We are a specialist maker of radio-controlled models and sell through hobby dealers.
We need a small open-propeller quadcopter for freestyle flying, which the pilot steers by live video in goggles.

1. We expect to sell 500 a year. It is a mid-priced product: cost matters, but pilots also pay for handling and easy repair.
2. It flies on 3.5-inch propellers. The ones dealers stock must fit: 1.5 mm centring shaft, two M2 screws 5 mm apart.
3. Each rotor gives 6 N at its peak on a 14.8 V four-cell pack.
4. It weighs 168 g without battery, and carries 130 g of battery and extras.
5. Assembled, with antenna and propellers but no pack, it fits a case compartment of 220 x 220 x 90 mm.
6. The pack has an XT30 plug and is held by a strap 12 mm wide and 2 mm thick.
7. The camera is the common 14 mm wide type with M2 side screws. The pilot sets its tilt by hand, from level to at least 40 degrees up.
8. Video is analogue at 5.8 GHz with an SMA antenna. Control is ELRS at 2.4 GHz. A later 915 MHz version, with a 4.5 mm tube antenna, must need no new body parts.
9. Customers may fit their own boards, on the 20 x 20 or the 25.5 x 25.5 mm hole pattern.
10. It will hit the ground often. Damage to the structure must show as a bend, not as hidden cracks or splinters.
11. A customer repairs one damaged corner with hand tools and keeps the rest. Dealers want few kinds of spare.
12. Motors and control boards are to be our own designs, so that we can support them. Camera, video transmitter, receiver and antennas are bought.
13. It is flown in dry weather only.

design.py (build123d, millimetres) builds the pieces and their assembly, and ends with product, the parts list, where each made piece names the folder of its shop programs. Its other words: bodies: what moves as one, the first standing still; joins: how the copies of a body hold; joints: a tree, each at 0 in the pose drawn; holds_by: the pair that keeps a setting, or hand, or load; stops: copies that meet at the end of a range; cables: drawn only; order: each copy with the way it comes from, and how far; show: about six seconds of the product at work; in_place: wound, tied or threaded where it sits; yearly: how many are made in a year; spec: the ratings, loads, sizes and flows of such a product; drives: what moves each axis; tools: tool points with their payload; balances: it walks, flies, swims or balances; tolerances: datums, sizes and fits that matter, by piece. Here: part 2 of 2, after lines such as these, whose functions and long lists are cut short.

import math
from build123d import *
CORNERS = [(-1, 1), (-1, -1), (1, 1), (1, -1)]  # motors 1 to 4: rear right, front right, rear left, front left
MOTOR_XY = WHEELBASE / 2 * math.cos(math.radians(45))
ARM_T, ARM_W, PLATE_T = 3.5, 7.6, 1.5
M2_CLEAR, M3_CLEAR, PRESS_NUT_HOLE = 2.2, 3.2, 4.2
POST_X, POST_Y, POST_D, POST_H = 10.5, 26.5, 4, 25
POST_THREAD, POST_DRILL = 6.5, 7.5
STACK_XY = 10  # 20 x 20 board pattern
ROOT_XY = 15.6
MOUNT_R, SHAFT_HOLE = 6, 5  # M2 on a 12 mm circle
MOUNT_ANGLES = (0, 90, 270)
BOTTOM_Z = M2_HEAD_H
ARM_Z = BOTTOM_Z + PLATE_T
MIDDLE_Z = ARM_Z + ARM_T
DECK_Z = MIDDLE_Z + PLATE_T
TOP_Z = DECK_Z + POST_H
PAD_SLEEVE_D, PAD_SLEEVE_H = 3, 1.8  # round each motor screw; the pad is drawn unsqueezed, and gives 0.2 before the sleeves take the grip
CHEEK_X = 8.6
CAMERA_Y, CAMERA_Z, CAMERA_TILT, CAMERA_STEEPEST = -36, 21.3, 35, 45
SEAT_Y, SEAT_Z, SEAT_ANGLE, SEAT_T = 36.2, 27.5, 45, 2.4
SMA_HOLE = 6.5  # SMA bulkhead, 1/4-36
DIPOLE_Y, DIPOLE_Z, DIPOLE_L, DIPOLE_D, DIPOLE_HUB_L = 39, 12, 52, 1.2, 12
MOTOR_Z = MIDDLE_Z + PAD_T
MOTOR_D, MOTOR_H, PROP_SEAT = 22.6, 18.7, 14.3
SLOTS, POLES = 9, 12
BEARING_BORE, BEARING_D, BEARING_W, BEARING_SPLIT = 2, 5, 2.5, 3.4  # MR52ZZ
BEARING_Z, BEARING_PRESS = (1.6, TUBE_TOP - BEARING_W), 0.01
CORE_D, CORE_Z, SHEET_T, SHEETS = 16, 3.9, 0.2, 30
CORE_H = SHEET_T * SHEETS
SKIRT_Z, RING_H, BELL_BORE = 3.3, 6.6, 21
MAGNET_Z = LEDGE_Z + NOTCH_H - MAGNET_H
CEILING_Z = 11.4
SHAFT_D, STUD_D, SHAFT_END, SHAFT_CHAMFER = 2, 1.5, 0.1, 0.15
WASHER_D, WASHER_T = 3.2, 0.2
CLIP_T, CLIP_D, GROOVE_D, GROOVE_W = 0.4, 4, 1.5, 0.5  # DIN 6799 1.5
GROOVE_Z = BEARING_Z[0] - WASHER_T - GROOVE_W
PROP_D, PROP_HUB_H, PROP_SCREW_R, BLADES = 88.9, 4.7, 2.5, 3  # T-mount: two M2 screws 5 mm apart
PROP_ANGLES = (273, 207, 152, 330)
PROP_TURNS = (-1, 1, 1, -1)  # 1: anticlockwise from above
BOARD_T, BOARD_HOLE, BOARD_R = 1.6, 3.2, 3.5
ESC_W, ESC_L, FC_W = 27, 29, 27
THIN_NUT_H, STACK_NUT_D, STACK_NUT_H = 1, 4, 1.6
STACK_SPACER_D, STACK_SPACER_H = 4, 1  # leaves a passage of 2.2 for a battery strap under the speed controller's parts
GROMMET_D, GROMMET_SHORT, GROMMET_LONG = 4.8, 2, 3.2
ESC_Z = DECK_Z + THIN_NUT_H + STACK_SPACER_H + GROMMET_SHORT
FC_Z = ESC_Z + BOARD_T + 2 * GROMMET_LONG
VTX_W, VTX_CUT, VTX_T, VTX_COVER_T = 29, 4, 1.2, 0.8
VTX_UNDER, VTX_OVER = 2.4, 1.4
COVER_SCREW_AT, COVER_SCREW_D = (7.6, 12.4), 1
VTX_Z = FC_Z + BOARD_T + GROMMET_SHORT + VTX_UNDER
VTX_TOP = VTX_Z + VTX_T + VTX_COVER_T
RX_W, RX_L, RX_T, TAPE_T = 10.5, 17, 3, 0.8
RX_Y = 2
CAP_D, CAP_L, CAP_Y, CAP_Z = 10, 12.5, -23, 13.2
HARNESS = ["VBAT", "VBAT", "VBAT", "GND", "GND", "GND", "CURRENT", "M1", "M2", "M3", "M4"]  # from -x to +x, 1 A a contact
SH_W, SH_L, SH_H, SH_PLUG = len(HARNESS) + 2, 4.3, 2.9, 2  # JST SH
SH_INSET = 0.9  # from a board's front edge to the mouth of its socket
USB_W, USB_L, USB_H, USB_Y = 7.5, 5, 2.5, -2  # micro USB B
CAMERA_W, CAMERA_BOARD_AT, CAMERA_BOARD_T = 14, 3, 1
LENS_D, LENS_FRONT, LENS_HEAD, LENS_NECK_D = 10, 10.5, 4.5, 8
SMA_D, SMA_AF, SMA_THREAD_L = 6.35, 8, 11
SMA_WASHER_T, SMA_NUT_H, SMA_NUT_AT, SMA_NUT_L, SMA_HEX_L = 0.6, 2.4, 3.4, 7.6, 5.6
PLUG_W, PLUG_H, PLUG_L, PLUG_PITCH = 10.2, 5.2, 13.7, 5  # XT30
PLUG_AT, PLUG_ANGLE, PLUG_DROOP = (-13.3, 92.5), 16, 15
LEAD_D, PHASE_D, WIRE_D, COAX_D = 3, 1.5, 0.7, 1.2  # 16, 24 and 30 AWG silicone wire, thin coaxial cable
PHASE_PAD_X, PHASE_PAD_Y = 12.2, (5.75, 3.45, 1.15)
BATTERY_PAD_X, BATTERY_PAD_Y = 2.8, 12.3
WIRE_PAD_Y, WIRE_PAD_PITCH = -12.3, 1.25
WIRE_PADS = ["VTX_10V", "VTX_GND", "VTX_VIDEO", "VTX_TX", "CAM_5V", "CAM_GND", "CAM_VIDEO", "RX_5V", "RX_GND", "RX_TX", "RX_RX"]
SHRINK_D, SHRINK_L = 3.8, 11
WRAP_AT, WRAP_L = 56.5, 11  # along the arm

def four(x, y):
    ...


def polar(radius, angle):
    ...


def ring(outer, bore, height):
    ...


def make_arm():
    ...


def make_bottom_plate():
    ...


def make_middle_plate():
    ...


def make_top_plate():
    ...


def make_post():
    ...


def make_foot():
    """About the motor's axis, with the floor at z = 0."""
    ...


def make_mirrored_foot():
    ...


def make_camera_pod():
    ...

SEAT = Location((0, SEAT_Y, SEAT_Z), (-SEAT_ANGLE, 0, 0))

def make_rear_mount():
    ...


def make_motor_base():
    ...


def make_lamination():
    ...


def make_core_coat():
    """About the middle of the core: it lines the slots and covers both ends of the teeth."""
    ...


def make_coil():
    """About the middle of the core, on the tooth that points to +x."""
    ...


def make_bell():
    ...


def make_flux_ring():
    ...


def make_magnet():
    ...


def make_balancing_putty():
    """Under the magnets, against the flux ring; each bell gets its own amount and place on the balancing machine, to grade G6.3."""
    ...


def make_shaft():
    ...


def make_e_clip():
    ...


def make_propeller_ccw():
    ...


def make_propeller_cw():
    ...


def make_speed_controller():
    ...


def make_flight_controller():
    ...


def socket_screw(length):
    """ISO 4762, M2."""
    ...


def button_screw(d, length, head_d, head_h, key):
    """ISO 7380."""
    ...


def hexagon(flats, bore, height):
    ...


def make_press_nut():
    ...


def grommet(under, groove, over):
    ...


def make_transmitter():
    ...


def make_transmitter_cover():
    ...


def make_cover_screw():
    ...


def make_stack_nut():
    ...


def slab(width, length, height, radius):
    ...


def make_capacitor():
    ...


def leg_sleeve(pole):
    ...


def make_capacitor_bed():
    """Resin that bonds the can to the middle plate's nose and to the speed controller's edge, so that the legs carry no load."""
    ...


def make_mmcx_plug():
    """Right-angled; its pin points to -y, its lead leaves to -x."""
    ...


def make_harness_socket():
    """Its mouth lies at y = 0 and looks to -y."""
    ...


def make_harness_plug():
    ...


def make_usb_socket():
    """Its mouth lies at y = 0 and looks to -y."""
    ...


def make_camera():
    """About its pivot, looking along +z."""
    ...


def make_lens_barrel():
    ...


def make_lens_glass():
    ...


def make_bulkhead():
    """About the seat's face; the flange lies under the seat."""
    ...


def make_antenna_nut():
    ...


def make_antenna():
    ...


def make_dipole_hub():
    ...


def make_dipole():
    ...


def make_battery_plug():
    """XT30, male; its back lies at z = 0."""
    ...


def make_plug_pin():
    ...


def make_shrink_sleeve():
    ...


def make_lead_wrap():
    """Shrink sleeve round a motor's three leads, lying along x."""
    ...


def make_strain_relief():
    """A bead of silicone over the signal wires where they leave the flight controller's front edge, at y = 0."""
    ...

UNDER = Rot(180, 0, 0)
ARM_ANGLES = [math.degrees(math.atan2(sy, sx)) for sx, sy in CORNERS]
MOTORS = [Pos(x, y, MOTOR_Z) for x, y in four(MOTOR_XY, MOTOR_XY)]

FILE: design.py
STATORS = [motor * Rot(0, 0, angle - 45) for motor, angle in zip(MOTORS, ARM_ANGLES)]
ROTORS = [motor * Rot(0, 0, angle) for motor, angle in zip(MOTORS, PROP_ANGLES)]
ARMS = [Pos(0, 0, MIDDLE_Z) * Rot(0, 180, 0), Pos(0, 0, ARM_Z) * Rot(0, 0, 180), Pos(0, 0, ARM_Z), Pos(0, 0, MIDDLE_Z) * Rot(180, 0, 0)]
MOTOR_SCREWS = [(sx * (MOTOR_XY + x), sy * (MOTOR_XY + y)) for sx, sy in CORNERS for x, y in (polar(MOUNT_R, angle) for angle in MOUNT_ANGLES)]
CAMERA = Location((0, CAMERA_Y, CAMERA_Z), (90 - CAMERA_TILT, 0, 0))
PLUG_Z = PLUG_L * math.sin(math.radians(PLUG_DROOP)) + PLUG_H / 2 * math.cos(math.radians(PLUG_DROOP))
PLUG = Pos(*PLUG_AT, PLUG_Z) * Rot(0, 0, PLUG_ANGLE) * Rot(-90 - PLUG_DROOP, 0, 0)
PLUG_PINS = [PLUG * Pos(side * PLUG_PITCH / 2, 0, 0) for side in (1, -1)]  # plus, minus
HARNESS_ENDS = [Pos(0, SH_INSET - ESC_L / 2, ESC_Z + BOARD_T), Pos(0, SH_INSET - FC_W / 2, FC_Z) * Rot(0, 180, 0)]
MMCX = Pos(0, VTX_W / 2, VTX_Z - 1.7)
USB = Pos(-FC_W / 2 - 0.5, USB_Y, FC_Z) * Rot(0, 0, -90) * Rot(0, 180, 0)

if __name__ == "__main__":
    arm, post, foot, mirrored_foot = make_arm(), make_post(), make_foot(), make_mirrored_foot()
    base, lamination, coil, bell, flux_ring, magnet, shaft = make_motor_base(), make_lamination(), make_coil(), make_bell(), make_flux_ring(), make_magnet(), make_shaft()
    outer_ring, inner_ring = ring(BEARING_D, BEARING_SPLIT, BEARING_W), ring(BEARING_SPLIT - 0.1, BEARING_BORE, BEARING_W)
    core_coat, putty, washer, e_clip = make_core_coat(), make_balancing_putty(), ring(WASHER_D, SHAFT_D + 0.1, WASHER_T), make_e_clip()
    propeller_cw, propeller_ccw = make_propeller_cw(), make_propeller_ccw()
    screw_7, screw_12, screw_30 = (socket_screw(length) for length in (7, 12, 30))
    root_screw, top_screw, camera_screw = button_screw(3, 8, 5.7, 1.65, 2), button_screw(2, 6, 3.5, 1.3, 1.3), button_screw(2, 4, 3.5, 1.3, 1.3)
    press_nut, thin_nut, stack_nut = make_press_nut(), hexagon(4, 2, THIN_NUT_H), make_stack_nut()
    stack_spacer, cover_screw = ring(STACK_SPACER_D, M2_CLEAR, STACK_SPACER_H), make_cover_screw()
    pad_sleeve = ring(PAD_SLEEVE_D, M2_CLEAR, PAD_SLEEVE_H)
    red_grommet, blue_grommet = grommet(GROMMET_SHORT, BOARD_T, GROMMET_LONG), grommet(VTX_UNDER, VTX_T + VTX_COVER_T, VTX_OVER)
    harness_socket, harness_plug = make_harness_socket(), make_harness_plug()
    plug_pin, shrink_sleeve, lead_wrap = make_plug_pin(), make_shrink_sleeve(), make_lead_wrap()
    stack, posts, roots = four(STACK_XY, STACK_XY), four(POST_X, POST_Y), four(ROOT_XY, ROOT_XY)

    assembly = Compound(children=[
        Pos(0, 0, BOTTOM_Z) * make_bottom_plate(),  # Bottom plate-1
        *[place * arm for place in ARMS],  # Arm
        Pos(0, 0, MIDDLE_Z) * make_middle_plate(),  # Middle plate-1
        *[Pos(x, y, DECK_Z) * press_nut for x, y in roots],  # Press nut
        *[Pos(x, y, BOTTOM_Z) * UNDER * root_screw for x, y in roots],  # Root screw
        *[Pos(x, y, DECK_Z) * post for x, y in posts],  # Post
        *[Pos(x, y, BOTTOM_Z) * UNDER * screw_12 for x, y in posts],  # Post screw
        Pos(0, 0, TOP_Z) * make_top_plate(),  # Top plate-1
        *[Pos(x, y, TOP_Z + PLATE_T) * top_screw for x, y in posts],  # Top screw
        *[Pos(side * MOTOR_XY, side * MOTOR_XY) * Rot(0, 0, 90 - side * 90) * foot for side in (-1, 1)],  # Foot
        *[Pos(-side * MOTOR_XY, side * MOTOR_XY) * Rot(0, 0, 90 - side * 90) * mirrored_foot for side in (1, -1)],  # Mirrored foot
        *[Pos(x, y, MIDDLE_Z) * pad_sleeve for x, y in MOTOR_SCREWS],  # Pad sleeve
        *[Pos(x, y, ARM_Z) * UNDER * screw_7 for x, y in MOTOR_SCREWS],  # Motor screw
        *[stator * base for stator in STATORS],  # Motor base
        *[stator * Pos(0, 0, CORE_Z + k * SHEET_T) * lamination for stator in STATORS for k in range(SHEETS)],  # Lamination
        *[stator * Pos(0, 0, CORE_Z + CORE_H / 2) * core_coat for stator in STATORS],  # Core coat
        *[stator * Pos(0, 0, CORE_Z + CORE_H / 2) * Rot(0, 0, k * 360 / SLOTS) * coil for stator in STATORS for k in range(SLOTS)],  # Coil
        *[stator * Pos(0, 0, z) * outer_ring for stator in STATORS for z in BEARING_Z],  # Bearing outer ring
        *[rotor * Pos(0, 0, z) * inner_ring for rotor in ROTORS for z in BEARING_Z],  # Bearing inner ring
        *[rotor * bell for rotor in ROTORS],  # Bell
        *[rotor * Pos(0, 0, SKIRT_Z) * flux_ring for rotor in ROTORS],  # Flux ring
        *[rotor * Pos(0, 0, MAGNET_Z) * Rot(0, 0, k * 360 / POLES) * magnet for rotor in ROTORS for k in range(POLES)],  # Magnet
        *[rotor * shaft for rotor in ROTORS],  # Shaft
        *[rotor * putty for rotor in ROTORS],  # Balancing putty
        *[rotor * Pos(0, 0, BEARING_Z[0] - WASHER_T) * washer for rotor in ROTORS],  # Shaft washer
        *[rotor * Pos(0, 0, GROOVE_Z + (GROOVE_W - CLIP_T) / 2) * e_clip for rotor in ROTORS],  # E-clip
        *[rotor * Pos(0, 0, PROP_SEAT) * propeller_cw for rotor, turn in zip(ROTORS, PROP_TURNS) if turn < 0],  # Propeller CW
        *[rotor * Pos(0, 0, PROP_SEAT) * propeller_ccw for rotor, turn in zip(ROTORS, PROP_TURNS) if turn > 0],  # Propeller CCW
        *[rotor * Pos(0, side * PROP_SCREW_R, PROP_SEAT + PROP_HUB_H) * screw_7 for rotor in ROTORS for side in (-1, 1)],  # Propeller screw
        *[Rot(0, 0, angle) * Pos(WRAP_AT, 0, MIDDLE_Z + PHASE_D / 2 + 0.4) * lead_wrap for angle in ARM_ANGLES],  # Lead wrap
        *[Pos(x, y, BOTTOM_Z) * UNDER * screw_30 for x, y in stack],  # Stack screw
        *[Pos(x, y, DECK_Z) * thin_nut for x, y in stack],  # Thin nut
        *[Pos(x, y, DECK_Z + THIN_NUT_H) * stack_spacer for x, y in stack],  # Stack spacer
        *[Pos(x, y, ESC_Z - GROMMET_SHORT) * red_grommet for x, y in stack],  # Red grommet
        *[Pos(x, y, FC_Z + BOARD_T + GROMMET_SHORT) * UNDER * red_grommet for x, y in stack],  # Red grommet
        *[Pos(x, y, VTX_Z - VTX_UNDER) * blue_grommet for x, y in stack],  # Blue grommet
        *[Pos(x, y, VTX_TOP + VTX_OVER) * stack_nut for x, y in stack],  # Stack nut
        Pos(0, 0, ESC_Z) * make_speed_controller(),  # Speed controller-1
        Pos(0, 0, FC_Z) * make_flight_controller(),  # Flight controller-1
        *[place * harness_socket for place in HARNESS_ENDS],  # Harness socket
        *[place * harness_plug for place in HARNESS_ENDS],  # Harness plug
        USB * make_usb_socket(),  # USB socket-1
        Pos(0, -FC_W / 2, FC_Z + BOARD_T) * make_strain_relief(),  # Strain relief-1
        Pos(0, 0, VTX_Z) * make_transmitter(),  # Video transmitter-1
        Pos(0, 0, VTX_Z + VTX_T) * make_transmitter_cover(),  # Transmitter cover-1
        *[Pos(x, y, VTX_TOP) * cover_screw for x, y in four(*COVER_SCREW_AT)],  # Cover screw
        Pos(0, RX_Y, VTX_TOP) * slab(RX_W - 2, RX_L - 4, TAPE_T, 0.1),  # Receiver tape-1
        Pos(0, RX_Y, VTX_TOP + TAPE_T) * slab(RX_W, RX_L, RX_T, 1),  # Receiver-1
        make_capacitor(),  # Capacitor-1
        leg_sleeve("plus"),  # Plus sleeve-1
        leg_sleeve("minus"),  # Minus sleeve-1
        make_capacitor_bed(),  # Capacitor bed-1
        MMCX * make_mmcx_plug(),  # MMCX plug-1
        make_camera_pod(),  # Camera pod-1
        CAMERA * make_camera(),  # Camera-1
        CAMERA * make_lens_barrel(),  # Lens barrel-1
        CAMERA * Pos(0, 0, LENS_FRONT - 1) * make_lens_glass(),  # Lens glass-1
        *[Pos(side * CHEEK_X, CAMERA_Y, CAMERA_Z) * Rot(0, side * 90, 0) * camera_screw for side in (-1, 1)],  # Camera screw
        make_rear_mount(),  # Rear mount-1
        SEAT * make_bulkhead(),  # Antenna bulkhead-1
        SEAT * ring(9.4, SMA_HOLE, SMA_WASHER_T),  # Bulkhead washer-1
        SEAT * Pos(0, 0, SMA_WASHER_T) * hexagon(SMA_AF, SMA_D, SMA_NUT_H),  # Bulkhead nut-1
        SEAT * Pos(0, 0, SMA_NUT_AT) * make_antenna_nut(),  # Antenna nut-1
        SEAT * Pos(0, 0, SMA_NUT_AT + SMA_NUT_L) * make_antenna(),  # Video antenna-1
        Pos(0, DIPOLE_Y, DIPOLE_Z) * make_dipole_hub(),  # Dipole hub-1
        Pos(0, DIPOLE_Y, DIPOLE_Z) * make_dipole(),  # Dipole-1
        PLUG * make_battery_plug(),  # Battery plug-1
        *[place * plug_pin for place in PLUG_PINS],  # Plug pin
        *[place * shrink_sleeve for place in PLUG_PINS],  # Shrink sleeve
    ])


# ================================================================ cables
def cable(d, finish, points, first_on="frame"):
    """A lead through points; at each one it runs from the point before toward the point after."""
    points = [Vector(p) for p in points]
    steps = [(b - a).normalized() for a, b in zip(points, points[1:])]
    ways = [steps[0], *((a + b).normalized() for a, b in zip(steps, steps[1:])), steps[-1]]
    return {"d": d, "finish": finish, "through": [[first_on if k < 2 else "frame", [round(v, 2) for v in p], [round(v, 3) for v in w]] for k, (p, w) in enumerate(zip(points, ways))]}


def at(place, x, y, z):
    return tuple((place * Pos(x, y, z)).position)


def phase_lead(sx, sy, k):
    """From the coils, along the arm, to one of the speed controller's side pads."""
    side, low, pad = (k - 1) * PHASE_D, MIDDLE_Z + PHASE_D / 2, ESC_Z + BOARD_T + PHASE_D / 2
    along = lambda s, z: at(Rot(0, 0, 45), s, -side, z)
    points = [
        along(71, MOTOR_Z + 2.2), along(69.3, MOTOR_Z + 0.3), along(WRAP_AT + WRAP_L, low + 0.4), along(WRAP_AT + WRAP_L - 2, low + 0.4), along(WRAP_AT, low + 0.4), along(50, low + 0.1),
        along(38, low + 0.2), along(30.5, low + 2), (18.8 + side * 0.9, 15.6 - side * 0.5, DECK_Z + 3.6), (16.4 + side * 0.9, 10 - side * 0.6, pad - 0.5),
        (PHASE_PAD_X + 2, PHASE_PAD_Y[k] + 1.8, pad + 0.1), (PHASE_PAD_X, PHASE_PAD_Y[k], pad),
    ]
    return cable(PHASE_D, "black rubber", [(sx * x, sy * y, z) for x, y, z in points])


def battery_lead(side, pin, finish):
    x, z = side * BATTERY_PAD_X, ESC_Z + BOARD_T + LEAD_D / 2
    return cable(LEAD_D, finish, [(x, BATTERY_PAD_Y, z), (x, 17, z), (x, 27, 11), (x - 0.5, 38, 8), (x - 3, 60, 9.5), at(pin, 0, 0, -SHRINK_L - 4), at(pin, 0, 0, -SHRINK_L), at(pin, 0, 0, -3)])


def wire_pad(name):
    return (WIRE_PADS.index(name) - len(WIRE_PADS) // 2) * WIRE_PAD_PITCH


def to_pad(name, points):
    x, z = wire_pad(name), FC_Z + BOARD_T + WIRE_D / 2
    return [*points, (x, WIRE_PAD_Y - 2.5, z), (x, WIRE_PAD_Y, z)]


def harness_wire(x):
    """In a loop over the capacitor, long enough for the flight controller to come off its screws while it is plugged in."""
    lower, upper = ([at(end, 0, -SH_PLUG - out, SH_H / 2)[1:] for out in (0, 1.2)] for end in HARNESS_ENDS)
    loop = [(4.2, 3.8), (2, 5.2), (-0.2, 6.3), (-1.2, 8.4), (0.2, 10.3), (2.6, 10), (4.8, 7.6)]  # from the can's axis
    return [(x, *point) for point in [*lower, *[(CAP_Y + y, CAP_Z + z) for y, z in loop], *reversed(upper)]]


def camera_wire(k, name):
    """With a loop that pays out as the camera tilts."""
    x = wire_pad(name)
    plug = [at(CAMERA, x, 4.8, -CAMERA_BOARD_AT - back) for back in (2.8, 4.5)]
    return to_pad(name, [*plug, (x, -25.7, 21.6), (x, -25.2, 24.8), (x, -23.2, 26.8), (x, -20.9, 25.6), (x, -18.6, 23.4)])


def transmitter_wire(k, name):
    x, y, z = k - 1.5, -VTX_W / 2, VTX_Z - 1.4
    return to_pad(name, [(x, y, z), (x, y - 2, z), (x - 1.2, y - 4.6, z + 0.3), (wire_pad(name) + 1, y - 4.8, z - 0.6), (wire_pad(name), y - 2.6, z - 2.1)])


def receiver_wire(k, name):
    x, z = k * 1.5 - 2.25, VTX_TOP + TAPE_T + RX_T / 2
    return to_pad(name, [(x, RX_Y - RX_L / 2, z), (x, -10, z), (x + 1.5, -17, z - 0.6), (wire_pad(name), -20.5, z - 4), (wire_pad(name), -18.5, z - 7.5)])


RED, BLACK, YELLOW, WHITE = "#d22b25 plastic", "black rubber", "#e8c828 plastic", "white plastic"
COLOURS = [RED, BLACK, YELLOW, WHITE]

# Rails
#         The boards bear 6S (25.2 V) with the throttle limited. No fuse, as on all such craft: the shunt and the pack's voltage warn the pilot
#         By the shunt's signal the flight controller cuts the throttle, to hold the pack to the XT30's 15 A lasting and 30 A in bursts
#   10 V  flight controller, 2 A: video transmitter            5 V  flight controller, 2.5 A: camera, receiver
#   3.3 V on each board: processors, inertial sensor, barometer, overlay chip, log memory; the speed controller makes its own 10 V for the gates
# Motors 1 to 4: channels 1 to 4 of the speed controller (21 A each at the motor's peak), three 24 AWG leads each; back EMF gives the
#   rotor's angle and the bridge brakes it, so there is no encoder or brake. Throttle, current signal and VBAT (2.4 A on three contacts): eleven-wire harness.
# Camera: three wires to the flight controller. Transmitter: four wires, and a coaxial lead to the SMA bulkhead.
# Receiver: four wires, and a coaxial lead to the dipole. Stop: the radio's arming switch or the failsafe; the plug isolates.
cables = [
    *[phase_lead(sx, sy, k) for sx, sy in CORNERS for k in range(3)],
    battery_lead(1, PLUG_PINS[0], RED),
    battery_lead(-1, PLUG_PINS[1], BLACK),
    *[cable(WIRE_D, {"VBAT": RED, "GND": BLACK, "CURRENT": YELLOW}.get(net, WHITE), harness_wire(k - len(HARNESS) // 2)) for k, net in enumerate(HARNESS)],
    *[cable(WIRE_D, COLOURS[k], transmitter_wire(k, name)) for k, name in enumerate(WIRE_PADS[:4])],
    *[cable(WIRE_D, COLOURS[k], camera_wire(k, name), "camera") for k, name in enumerate(WIRE_PADS[4:7])],
    *[cable(WIRE_D, COLOURS[k], receiver_wire(k, name)) for k, name in enumerate(WIRE_PADS[7:])],
    cable(COAX_D, BLACK, [
        at(MMCX, -5, 1.7, 0), at(MMCX, -8, 1.7, 0), (-15, 15, 25.5), (-19.5, 10.5, 24.5), (-19.5, 7, 20), (-16, 10.5, 17), (-12.5, 16.5, 17.5), (-5.5, 21.5, 17.8),
        at(SEAT, -0.3, 0, -SEAT_T - 10), at(SEAT, 0, 0, -SEAT_T - 7)]),
    cable(COAX_D, BLACK, [
        (3, RX_Y + RX_L / 2, VTX_TOP + 2.3), (3.5, 16, VTX_TOP + 2.3), (5.5, 24, 30.5), (5.6, 28.8, 33.5), (3, 29, 37), (-1.5, 28.6, 36.2), (-4, 28, 31), (-6, 28, 22), (-5.8, 30, 15.5),
        (-4.5, DIPOLE_Y - 4.5, DIPOLE_Z + 0.4), (-4, DIPOLE_Y - 2.3, DIPOLE_Z)]),
]


# ================================================================ product
def copies(name, count, motor=0):
    """The names of a piece's copies; with motor (0 to 3), the count that belong to that one."""
    return [f"{name}-{motor * count + k + 1}" for k in range(count)]


def one(name, motor):
    return f"{name}-{motor + 1}"


def put(names, way=None, travel=30):
    return {"put": [names] if isinstance(names, str) else names, **({"from": list(way), "travel": travel} if way else {})}


UP, DOWN, AHEAD, BEHIND = (0, 0, 1), (0, 0, -1), (0, -1, 0), (0, 1, 0)
ALONG_ANTENNA = (0, *polar(1, 90 - SEAT_ANGLE))
ALONG_PLUG = tuple(PLUG.z_axis.direction)
against = lambda way: tuple(-v for v in way)
PROPELLERS = ["Propeller CW-1", "Propeller CCW-1", "Propeller CCW-2", "Propeller CW-2"]
FEET = ["Mirrored foot-1", "Foot-1", "Foot-2", "Mirrored foot-2"]
ROTOR_NAMES = ["rear right rotor", "front right rotor", "rear left rotor", "front left rotor"]


def rotor_copies(m):
    singles = [one(name, m) for name in ("Bell", "Flux ring", "Shaft", "Balancing putty", "Shaft washer", "E-clip")]
    return [*singles, *copies("Magnet", POLES, m), *copies("Bearing inner ring", 2, m), PROPELLERS[m], *copies("Propeller screw", 2, m)]


def motor_joins(m):
    base, coat, sheets = one("Motor base", m), one("Core coat", m), copies("Lamination", SHEETS, m)
    return [
        *[[lower, upper, "glue"] for lower, upper in zip(sheets, sheets[1:])],  # by their bonding varnish, baked on a flatted mandrel
        [coat, sheets[0], "glue"],
        *[[coil, coat, "tie"] for coil in copies("Coil", SLOTS, m)],
        *[[sheet, base, "glue"] for sheet in sheets],
        *[[outer, base, "press"] for outer in copies("Bearing outer ring", 2, m)],
        *[[inner, one("Shaft", m), "press"] for inner in copies("Bearing inner ring", 2, m)],  # pushed through by hand; the balls keep each ring in place
        [one("Shaft", m), one("Bell", m), "press"],
        [one("Flux ring", m), one("Bell", m), "glue"],
        *[[magnet, one("Flux ring", m), "glue"] for magnet in copies("Magnet", POLES, m)],
        [one("Balancing putty", m), one("Flux ring", m), "glue"],
        [one("E-clip", m), one("Shaft", m), "snap"],
    ]


def motor_steps(m):
    lower, upper = zip(copies("Bearing outer ring", 2, m), copies("Bearing inner ring", 2, m))
    first, *sheets = copies("Lamination", SHEETS, m)
    return {"group": f"motor {m + 1}", "steps": [
        put(one("Motor base", m)), put(list(lower), DOWN, 8), put(list(upper), UP, 8),
        {"group": f"core {m + 1}", "steps": [
            put(first), *[put(sheet, UP, 5) for sheet in sheets], {"put": [one("Core coat", m)], "in_place": "poured"},
            *[{"put": [coil], "in_place": "wound"} for coil in copies("Coil", SLOTS, m)]]},
        put(f"@core {m + 1}", UP, 10),
        {"group": f"bell {m + 1}", "steps": [
            put(one("Bell", m)), put(one("Shaft", m), DOWN, 20), put(one("Flux ring", m), DOWN, 12), put(copies("Magnet", POLES, m), DOWN, 12),
            {"put": [one("Balancing putty", m)], "in_place": "poured"}]},
        put(f"@bell {m + 1}", UP, 15),
        put(one("Shaft washer", m), DOWN, 5),
        {"put": [one("E-clip", m)], "path": [[*polar(-2.2, PROP_ANGLES[m]), 0], [0, 0, -5]]},
    ]}


def bought(name, finish, material, grams, **more):
    return {"bought": name, "finish": finish, "material": material, "grams": grams, **more}


def standard(name, finish="blackened steel"):
    return {"bought": name, "finish": finish}


def thread(male, d, pitch, start, end):
    return {"male": male, "d": d, "pitch": pitch, "from": list(start), "to": list(end)}


FRAME = {"material": "aluminium 7075-T6", "finish": "black anodised"}
SOFT = {"material": "TPU", "finish": "#ff8a14 plastic"}
MOULDED = {"material": "PC", "finish": "#ff9a26 plastic"}
TILT_RANGE = [-CAMERA_TILT, CAMERA_STEEPEST - CAMERA_TILT]
SMA_PITCH = 25.4 / 36
GOLD = "brass"
BEARING = "ball bearing MR52ZZ, 2 x 5 x 2.5"
CAMERA_UNIT = "FPV camera 14 x 14, 1200 lines, 1.8 mm lens, 5 V 0.5 W"
TRANSMITTER = "video transmitter 5.8 GHz, 25 to 1000 mW, 7 to 26 V, 20 x 20"
ANTENNA = "video antenna 5.8 GHz RHCP, SMA"
DIPOLE = "T dipole antenna 2.4 GHz"
XT30 = "battery plug XT30U-M"

product = {
    "name": "Angel35 3.5-inch FPV quadcopter",
    "yearly": 500,
    "pieces": {
        "Arm": {"folder": "arm", **FRAME},
        "Bottom plate": {"folder": "bottom_plate", **FRAME},
        "Middle plate": {"folder": "middle_plate", **FRAME},
        "Top plate": {"folder": "top_plate", **FRAME},
        "Post": {"folder": "post", "material": "aluminium 6061-T6", "finish": "black anodised",
                 "threads": [thread(False, 2, 0.4, (0, 0, 0), (0, 0, POST_THREAD)), thread(False, 2, 0.4, (0, 0, POST_H), (0, 0, POST_H - POST_THREAD))]},
        "Camera pod": {"folder": "camera_pod", **SOFT},
        "Rear mount": {"folder": "rear_mount", **SOFT},
        "Foot": {"folder": "foot", **SOFT},
        "Mirrored foot": {"folder": "mirrored_foot", **SOFT},
        "Propeller CW": {"folder": "propeller_cw", **MOULDED},
        "Propeller CCW": {"folder": "propeller_ccw", **MOULDED},
        "Motor base": {"folder": "motor_base", "material": "aluminium 7075-T6", "finish": "grey anodised"},
        "Lamination": {"folder": "lamination", "material": "electrical steel NO20", "finish": "steel"},
        "Bell": {"folder": "bell", "material": "aluminium 7075-T6", "finish": "#8d979e anodised"},
        "Flux ring": {"folder": "flux_ring", "material": "free-cutting steel 11SMnPb30", "finish": "nickel"},
        "Shaft": {"folder": "shaft", "material": "stainless steel 420", "finish": "stainless steel"},
        "Speed controller": {"folder": "speed_controller", "material": "FR4", "finish": "black plastic"},
        "Flight controller": {"folder": "flight_controller", "material": "FR4", "finish": "black plastic"},
        "Core coat": bought("insulating epoxy resin, class F, fused on 0.15 thick", "#3f7d5a plastic", "resin", 0.16),
        "Coil": bought("enamelled copper wire 0.3 mm, 13 turns", "copper", "copper", 0.16),  # three in a row to a phase, in delta; the links between them are left out
        "Magnet": bought("neodymium arc magnet N52SH, 6.6 x 3.8 x 1.1", "nickel", "neodymium", 0.2),
        "Bearing outer ring": bought(BEARING, "steel", "bearing steel", 0.13),
        "Bearing inner ring": bought(BEARING, "steel", "bearing steel", 0.07),
        "Balancing putty": bought("epoxy balancing putty, one dab", "#5a6f8c plastic", "epoxy", 0.01),
        "Shaft washer": bought("brass shim washer 2 x 3.2 x 0.2", "brass", "brass", 0.01),
        "E-clip": standard("DIN6799 1.5"),
        "Press nut": standard("CLINCH M3", "zinc steel"),
        # Root, post, top and motor screws go in with medium thread locker, which is no piece here
        "Root screw": standard("ISO7380 M3x8"),
        "Post screw": standard("ISO4762 M2x12"),
        # The motor screws go in at 0.1 N m; their length, a stock size outside ISO 4762, keeps the tips off the coils when the foot's pad is squeezed
        "Motor screw": bought("socket head screw M2x7", "blackened steel", "steel", 0.3, threads=[thread(True, 2, 0.4, (0, 0, 0), (0, 0, -7))]),
        "Pad sleeve": bought("aluminium spacer 2.2 x 3 x 1.8", "grey anodised", "aluminium", 0.02),
        # The propeller screws go in dry, at 0.1 N m: liquid locker cracks polycarbonate
        "Propeller screw": bought("socket head screw M2x7 with nylon locking patch", "blackened steel", "steel", 0.25, threads=[thread(True, 2, 0.4, (0, 0, 0), (0, 0, -7))]),
        "Stack screw": bought("socket head screw M2x30, threaded to the head", "blackened steel", "steel", 0.7, threads=[thread(True, 2, 0.4, (0, 0, 0), (0, 0, -30))]),
        "Thin nut": standard("ISO4035 M2"),
        "Stack spacer": bought("nylon spacer 2.2 x 4 x 1", "black plastic", "PA6", 0.01),
        "Stack nut": bought("nylon knurled nut M2, self-gripping", "black plastic", "PA6", 0.02, threads=[thread(False, 2, 0.4, (0, 0, 0), (0, 0, STACK_NUT_H))]),
        "Top screw": bought("button head socket screw M2x6", "blackened steel", "steel", 0.2, threads=[thread(True, 2, 0.4, (0, 0, 0), (0, 0, -6))]),
        "Camera screw": bought("button head socket screw M2x4", "blackened steel", "steel", 0.15, threads=[thread(True, 2, 0.4, (0, 0, 0), (0, 0, -4))]),
        "Red grommet": bought("silicone stack grommet M2 x 6.8", "#b3231c plastic", "silicone", 0.11),
        "Blue grommet": bought("silicone stack grommet M2 x 5.8", "#6db4e6 plastic", "silicone", 0.08),

        "Harness socket": bought("JST SH socket SM11B-SRSS-TB", WHITE, "PA6", 0.2),
        "Harness plug": bought("JST SH plug SHR-11V-S", WHITE, "PA6", 0.11),
        "USB socket": bought("micro USB B socket", "stainless steel", "stainless steel", 0.25),
        "Strain relief": bought("neutral-cure silicone, one bead", BLACK, "silicone", 0.03),
        "Capacitor": bought("electrolytic capacitor 470 uF 35 V, 10 x 12.5", "black plastic", "aluminium", 1.6),
        "Plus sleeve": bought("silicone sleeving 0.6 x 1", RED, "silicone", 0.01),
        "Minus sleeve": bought("silicone sleeving 0.6 x 1", BLACK, "silicone", 0.01),
        "Capacitor bed": bought("flexible polyurethane potting resin, one bead", "black plastic", "resin", 0.18),
        "Video transmitter": bought(TRANSMITTER, "#23262a plastic", "FR4", 4.2),
        "Transmitter cover": bought(TRANSMITTER, "#c3d0dc paint", "aluminium", 1.5),
        "Cover screw": bought(TRANSMITTER, GOLD, "brass", 0.02),
        "MMCX plug": bought("MMCX right-angle plug", GOLD, "brass", 0.5),
        "Receiver": bought("ELRS receiver 2.4 GHz, 5 V 0.25 W, in shrink sleeve", "#6d7276 plastic", "FR4", 1),
        "Receiver tape": bought("double-sided foam tape 0.8 mm", "black rubber", "foam", 0.03),
        "Dipole hub": bought(DIPOLE, "black plastic", "plastic", 0.4),
        "Dipole": bought(DIPOLE, RED, "copper", 0.2),
        "Camera": bought(CAMERA_UNIT, "#1a1a1e plastic", "plastic", 1.2,
                         threads=[thread(False, 2, 0.4, (side * CAMERA_W / 2, 0, 0), (side * (CAMERA_W / 2 - 3.2), 0, 0)) for side in (-1, 1)]),
        "Lens barrel": bought(CAMERA_UNIT, "black plastic", "plastic", 0.7),
        "Lens glass": bought(CAMERA_UNIT, "clear", "glass", 0.1),
        "Antenna bulkhead": bought("SMA bulkhead jack, 1/4-36", GOLD, "brass", 2.6, threads=[thread(True, SMA_D, SMA_PITCH, (0, 0, -SEAT_T), (0, 0, SMA_THREAD_L - SEAT_T))]),
        "Bulkhead washer": bought("SMA lock washer, 1/4 inch", GOLD, "brass", 0.2),
        "Bulkhead nut": bought("SMA panel nut, 1/4-36", GOLD, "brass", 0.35, threads=[thread(False, SMA_D, SMA_PITCH, (0, 0, 0), (0, 0, SMA_NUT_H))]),
        "Antenna nut": bought(ANTENNA, GOLD, "brass", 1.9, threads=[thread(False, SMA_D, SMA_PITCH, (0, 0, 0), (0, 0, SMA_THREAD_L - SEAT_T - SMA_NUT_AT))]),
        "Video antenna": bought(ANTENNA, "black plastic", "plastic", 5.4),
        "Battery plug": bought(XT30, "#f2c24e plastic", "PA6", 0.5),
        "Plug pin": bought(XT30, GOLD, "brass", 0.3),
        "Shrink sleeve": bought("heat-shrink sleeve 4 mm", BLACK, "rubber", 0.06),
        "Lead wrap": bought("heat-shrink sleeve 5 mm", BLACK, "rubber", 0.05),
    },
    "bodies": {
        "frame": ["Middle plate-1"],
        **{name: rotor_copies(m) for m, name in enumerate(ROTOR_NAMES)},
        "camera": ["Camera-1", "Lens barrel-1", "Lens glass-1", *copies("Camera screw", 2)],
    },
    "joins": [
        *[[nut, "Middle plate-1", "press"] for nut in copies("Press nut", 4)],
        *[[sleeve, FEET[m], "press"] for m in range(4) for sleeve in copies("Pad sleeve", 3, m)],  # pushed in by hand
        *[join for m in range(4) for join in motor_joins(m)],
        ["Harness socket-1", "Speed controller-1", "solder"], ["Harness socket-2", "Flight controller-1", "solder"],
        ["Harness plug-1", "Harness socket-1", "press"], ["Harness plug-2", "Harness socket-2", "press"],  # plugged in by hand and held by their ribs
        ["USB socket-1", "Flight controller-1", "solder"], ["Capacitor-1", "Speed controller-1", "solder"], ["Strain relief-1", "Flight controller-1", "glue"],
        *[["Capacitor bed-1", other, "glue"] for other in ("Capacitor-1", "Middle plate-1", "Speed controller-1")],
        ["MMCX plug-1", "Video transmitter-1", "press"],  # clicks in by its own spring ring
        ["Receiver tape-1", "Transmitter cover-1", "glue"], ["Receiver-1", "Receiver tape-1", "glue"],
        ["Shrink sleeve-1", "Plug pin-1", "press"], ["Shrink sleeve-2", "Plug pin-2", "press"],  # shrunk on with hot air over the soldered leads
    ],
    "joints": [
        *[{"name": name, "type": "hinge", "on": "frame", "moves": name, "at": list(motor.position), "axis": [0, 0, turn]} for name, motor, turn in zip(ROTOR_NAMES, MOTORS, PROP_TURNS)],
        {"name": "camera tilt", "type": "hinge", "on": "frame", "moves": "camera", "at": [0, CAMERA_Y, CAMERA_Z], "axis": [-1, 0, 0], "range": TILT_RANGE, "holds_by": ["Camera-1", "Camera pod-1"]},
    ],
    # 3.47 mN m an ampere: 10 A lasting, 20 A in bursts; 2750 rpm a volt at 14.8 V
    "drives": [{"joint": name, "by": [one("Motor base", m), one("Bell", m)], "rated": 0.035, "peak": 0.07, "speed": 2750 * 14.8 * 6} for m, name in enumerate(ROTOR_NAMES)],
    "tools": [{"on": "Bottom plate-1", "at": [0, 0, BOTTOM_Z], "payload_kg": 0.13}],  # the battery and what else makes up 300 g
    "balances": True,
    "stops": [{"joint": "camera tilt", "at": end, "between": ["Camera-1", "Camera pod-1"]} for end in TILT_RANGE],
    "tolerances": {"Bell": {"features": [{"at": [0, 0, (CEILING_Z + PROP_SEAT) / 2], "size": "H6"}]}},  # the shaft's seat
    "cables": cables,
    "order": [
        put("Bottom plate-1"),
        *[put(arm, UP, 10) for arm in copies("Arm", 4)],
        {"group": "deck", "steps": [put("Middle plate-1"), put(copies("Press nut", 4), UP, 6)]},
        put("@deck", UP, 10),
        put(copies("Root screw", 4), DOWN, 12),
        put(copies("Stack screw", 4), DOWN, 34), put(copies("Thin nut", 4), UP, 28), put(copies("Stack spacer", 4), UP, 28),
        put(copies("Post", 4), UP, 10), put(copies("Post screw", 4), DOWN, 16),
        put(FEET, UP, 14), put(copies("Pad sleeve", 12), UP, 10),
        *[motor_steps(m) for m in range(4)],
        *[put(f"@motor {m + 1}", UP, 10) for m in range(4)],
        put(copies("Motor screw", 12), DOWN, 12),
        put(copies("Lead wrap", 4), UP, 10),  # slid along the motor's leads and shrunk
        {"group": "speed controller", "steps": [
            put("Speed controller-1"), put("Harness socket-1", UP, 5), put("Harness plug-1", AHEAD, 4.5),
            {"group": "capacitor", "steps": [put("Capacitor-1"), {"put": ["Plus sleeve-1", "Minus sleeve-1"], "in_place": "threaded"}]},
            put("@capacitor", UP, 8), put(copies("Red grommet", 4), UP, 10)]},
        put("@speed controller", UP, 30),
        {"put": ["Capacitor bed-1"], "in_place": "poured"},
        {"group": "battery plug", "steps": [put(["Battery plug-1", *copies("Plug pin", 2)]), put(copies("Shrink sleeve", 2), against(ALONG_PLUG), 6)]},
        put("@battery plug", UP, 10),
        {"group": "flight controller", "steps": [
            put("Flight controller-1"), put(["Harness socket-2", "USB socket-1"], DOWN, 5), put(copies("Red grommet", 4, 1), DOWN, 10),
            put("Strain relief-1", UP, 5)]},  # laid on wet once the wires are soldered
        put("@flight controller", UP, 25),
        {"put": ["Harness plug-2"], "path": [[0, -4.5, 0], [0, 0, 15]]},
        {"group": "transmitter", "steps": [
            put(["Video transmitter-1", "Transmitter cover-1", *copies("Cover screw", 4)]), put(copies("Blue grommet", 4), DOWN, 10), put("MMCX plug-1", BEHIND, 6), put("Receiver tape-1", UP, 5), put("Receiver-1", UP, 5)]},
        put("@transmitter", UP, 20),
        put(copies("Stack nut", 4), UP, 8),
        {"group": "pod", "steps": [
            put("Camera pod-1"), put(["Camera-1", "Lens barrel-1", "Lens glass-1"], AHEAD, 25), put("Camera screw-1", (-1, 0, 0), 10), put("Camera screw-2", (1, 0, 0), 10)]},
        put("@pod", UP, 30),
        {"group": "tail", "steps": [
            put("Rear mount-1"), put("Antenna bulkhead-1", against(ALONG_ANTENNA), 30), put("Bulkhead washer-1", ALONG_ANTENNA, 12), put("Bulkhead nut-1", ALONG_ANTENNA, 12),
            put("Dipole hub-1", BEHIND, 20), put("Dipole-1", (1, 0, 0), DIPOLE_L)]},
        put("@tail", UP, 30),
        {"put": ["Top plate-1"], "path": [[0, 3, 0], [0, 0, 3], [0, 20, 0], [0, 0, 25]]},
        put(copies("Top screw", 4), UP, 10),
        put(["Antenna nut-1", "Video antenna-1"], ALONG_ANTENNA, 10),
        put(PROPELLERS, UP, 10),
        put(copies("Propeller screw", 8), UP, 12),
    ],
    "show": [
        {"move": {"camera tilt": -CAMERA_TILT}, "seconds": 0.8},
        {"move": {"camera tilt": 0}, "seconds": 0.8},
        {"move": {name: 720 for name in ROTOR_NAMES}, "seconds": 1.4},
        {"move": {name: 4320 for name in ROTOR_NAMES}, "seconds": 3, "steady": True},
    ],
    "spec": {"grams": 168, "volts": 14.8, "loads": [{"on": "Motor base-1", "newtons": 6, "way": list(UP), "at": list(MOTORS[0].position)}]},  # one rotor's thrust at the motor's peak
}
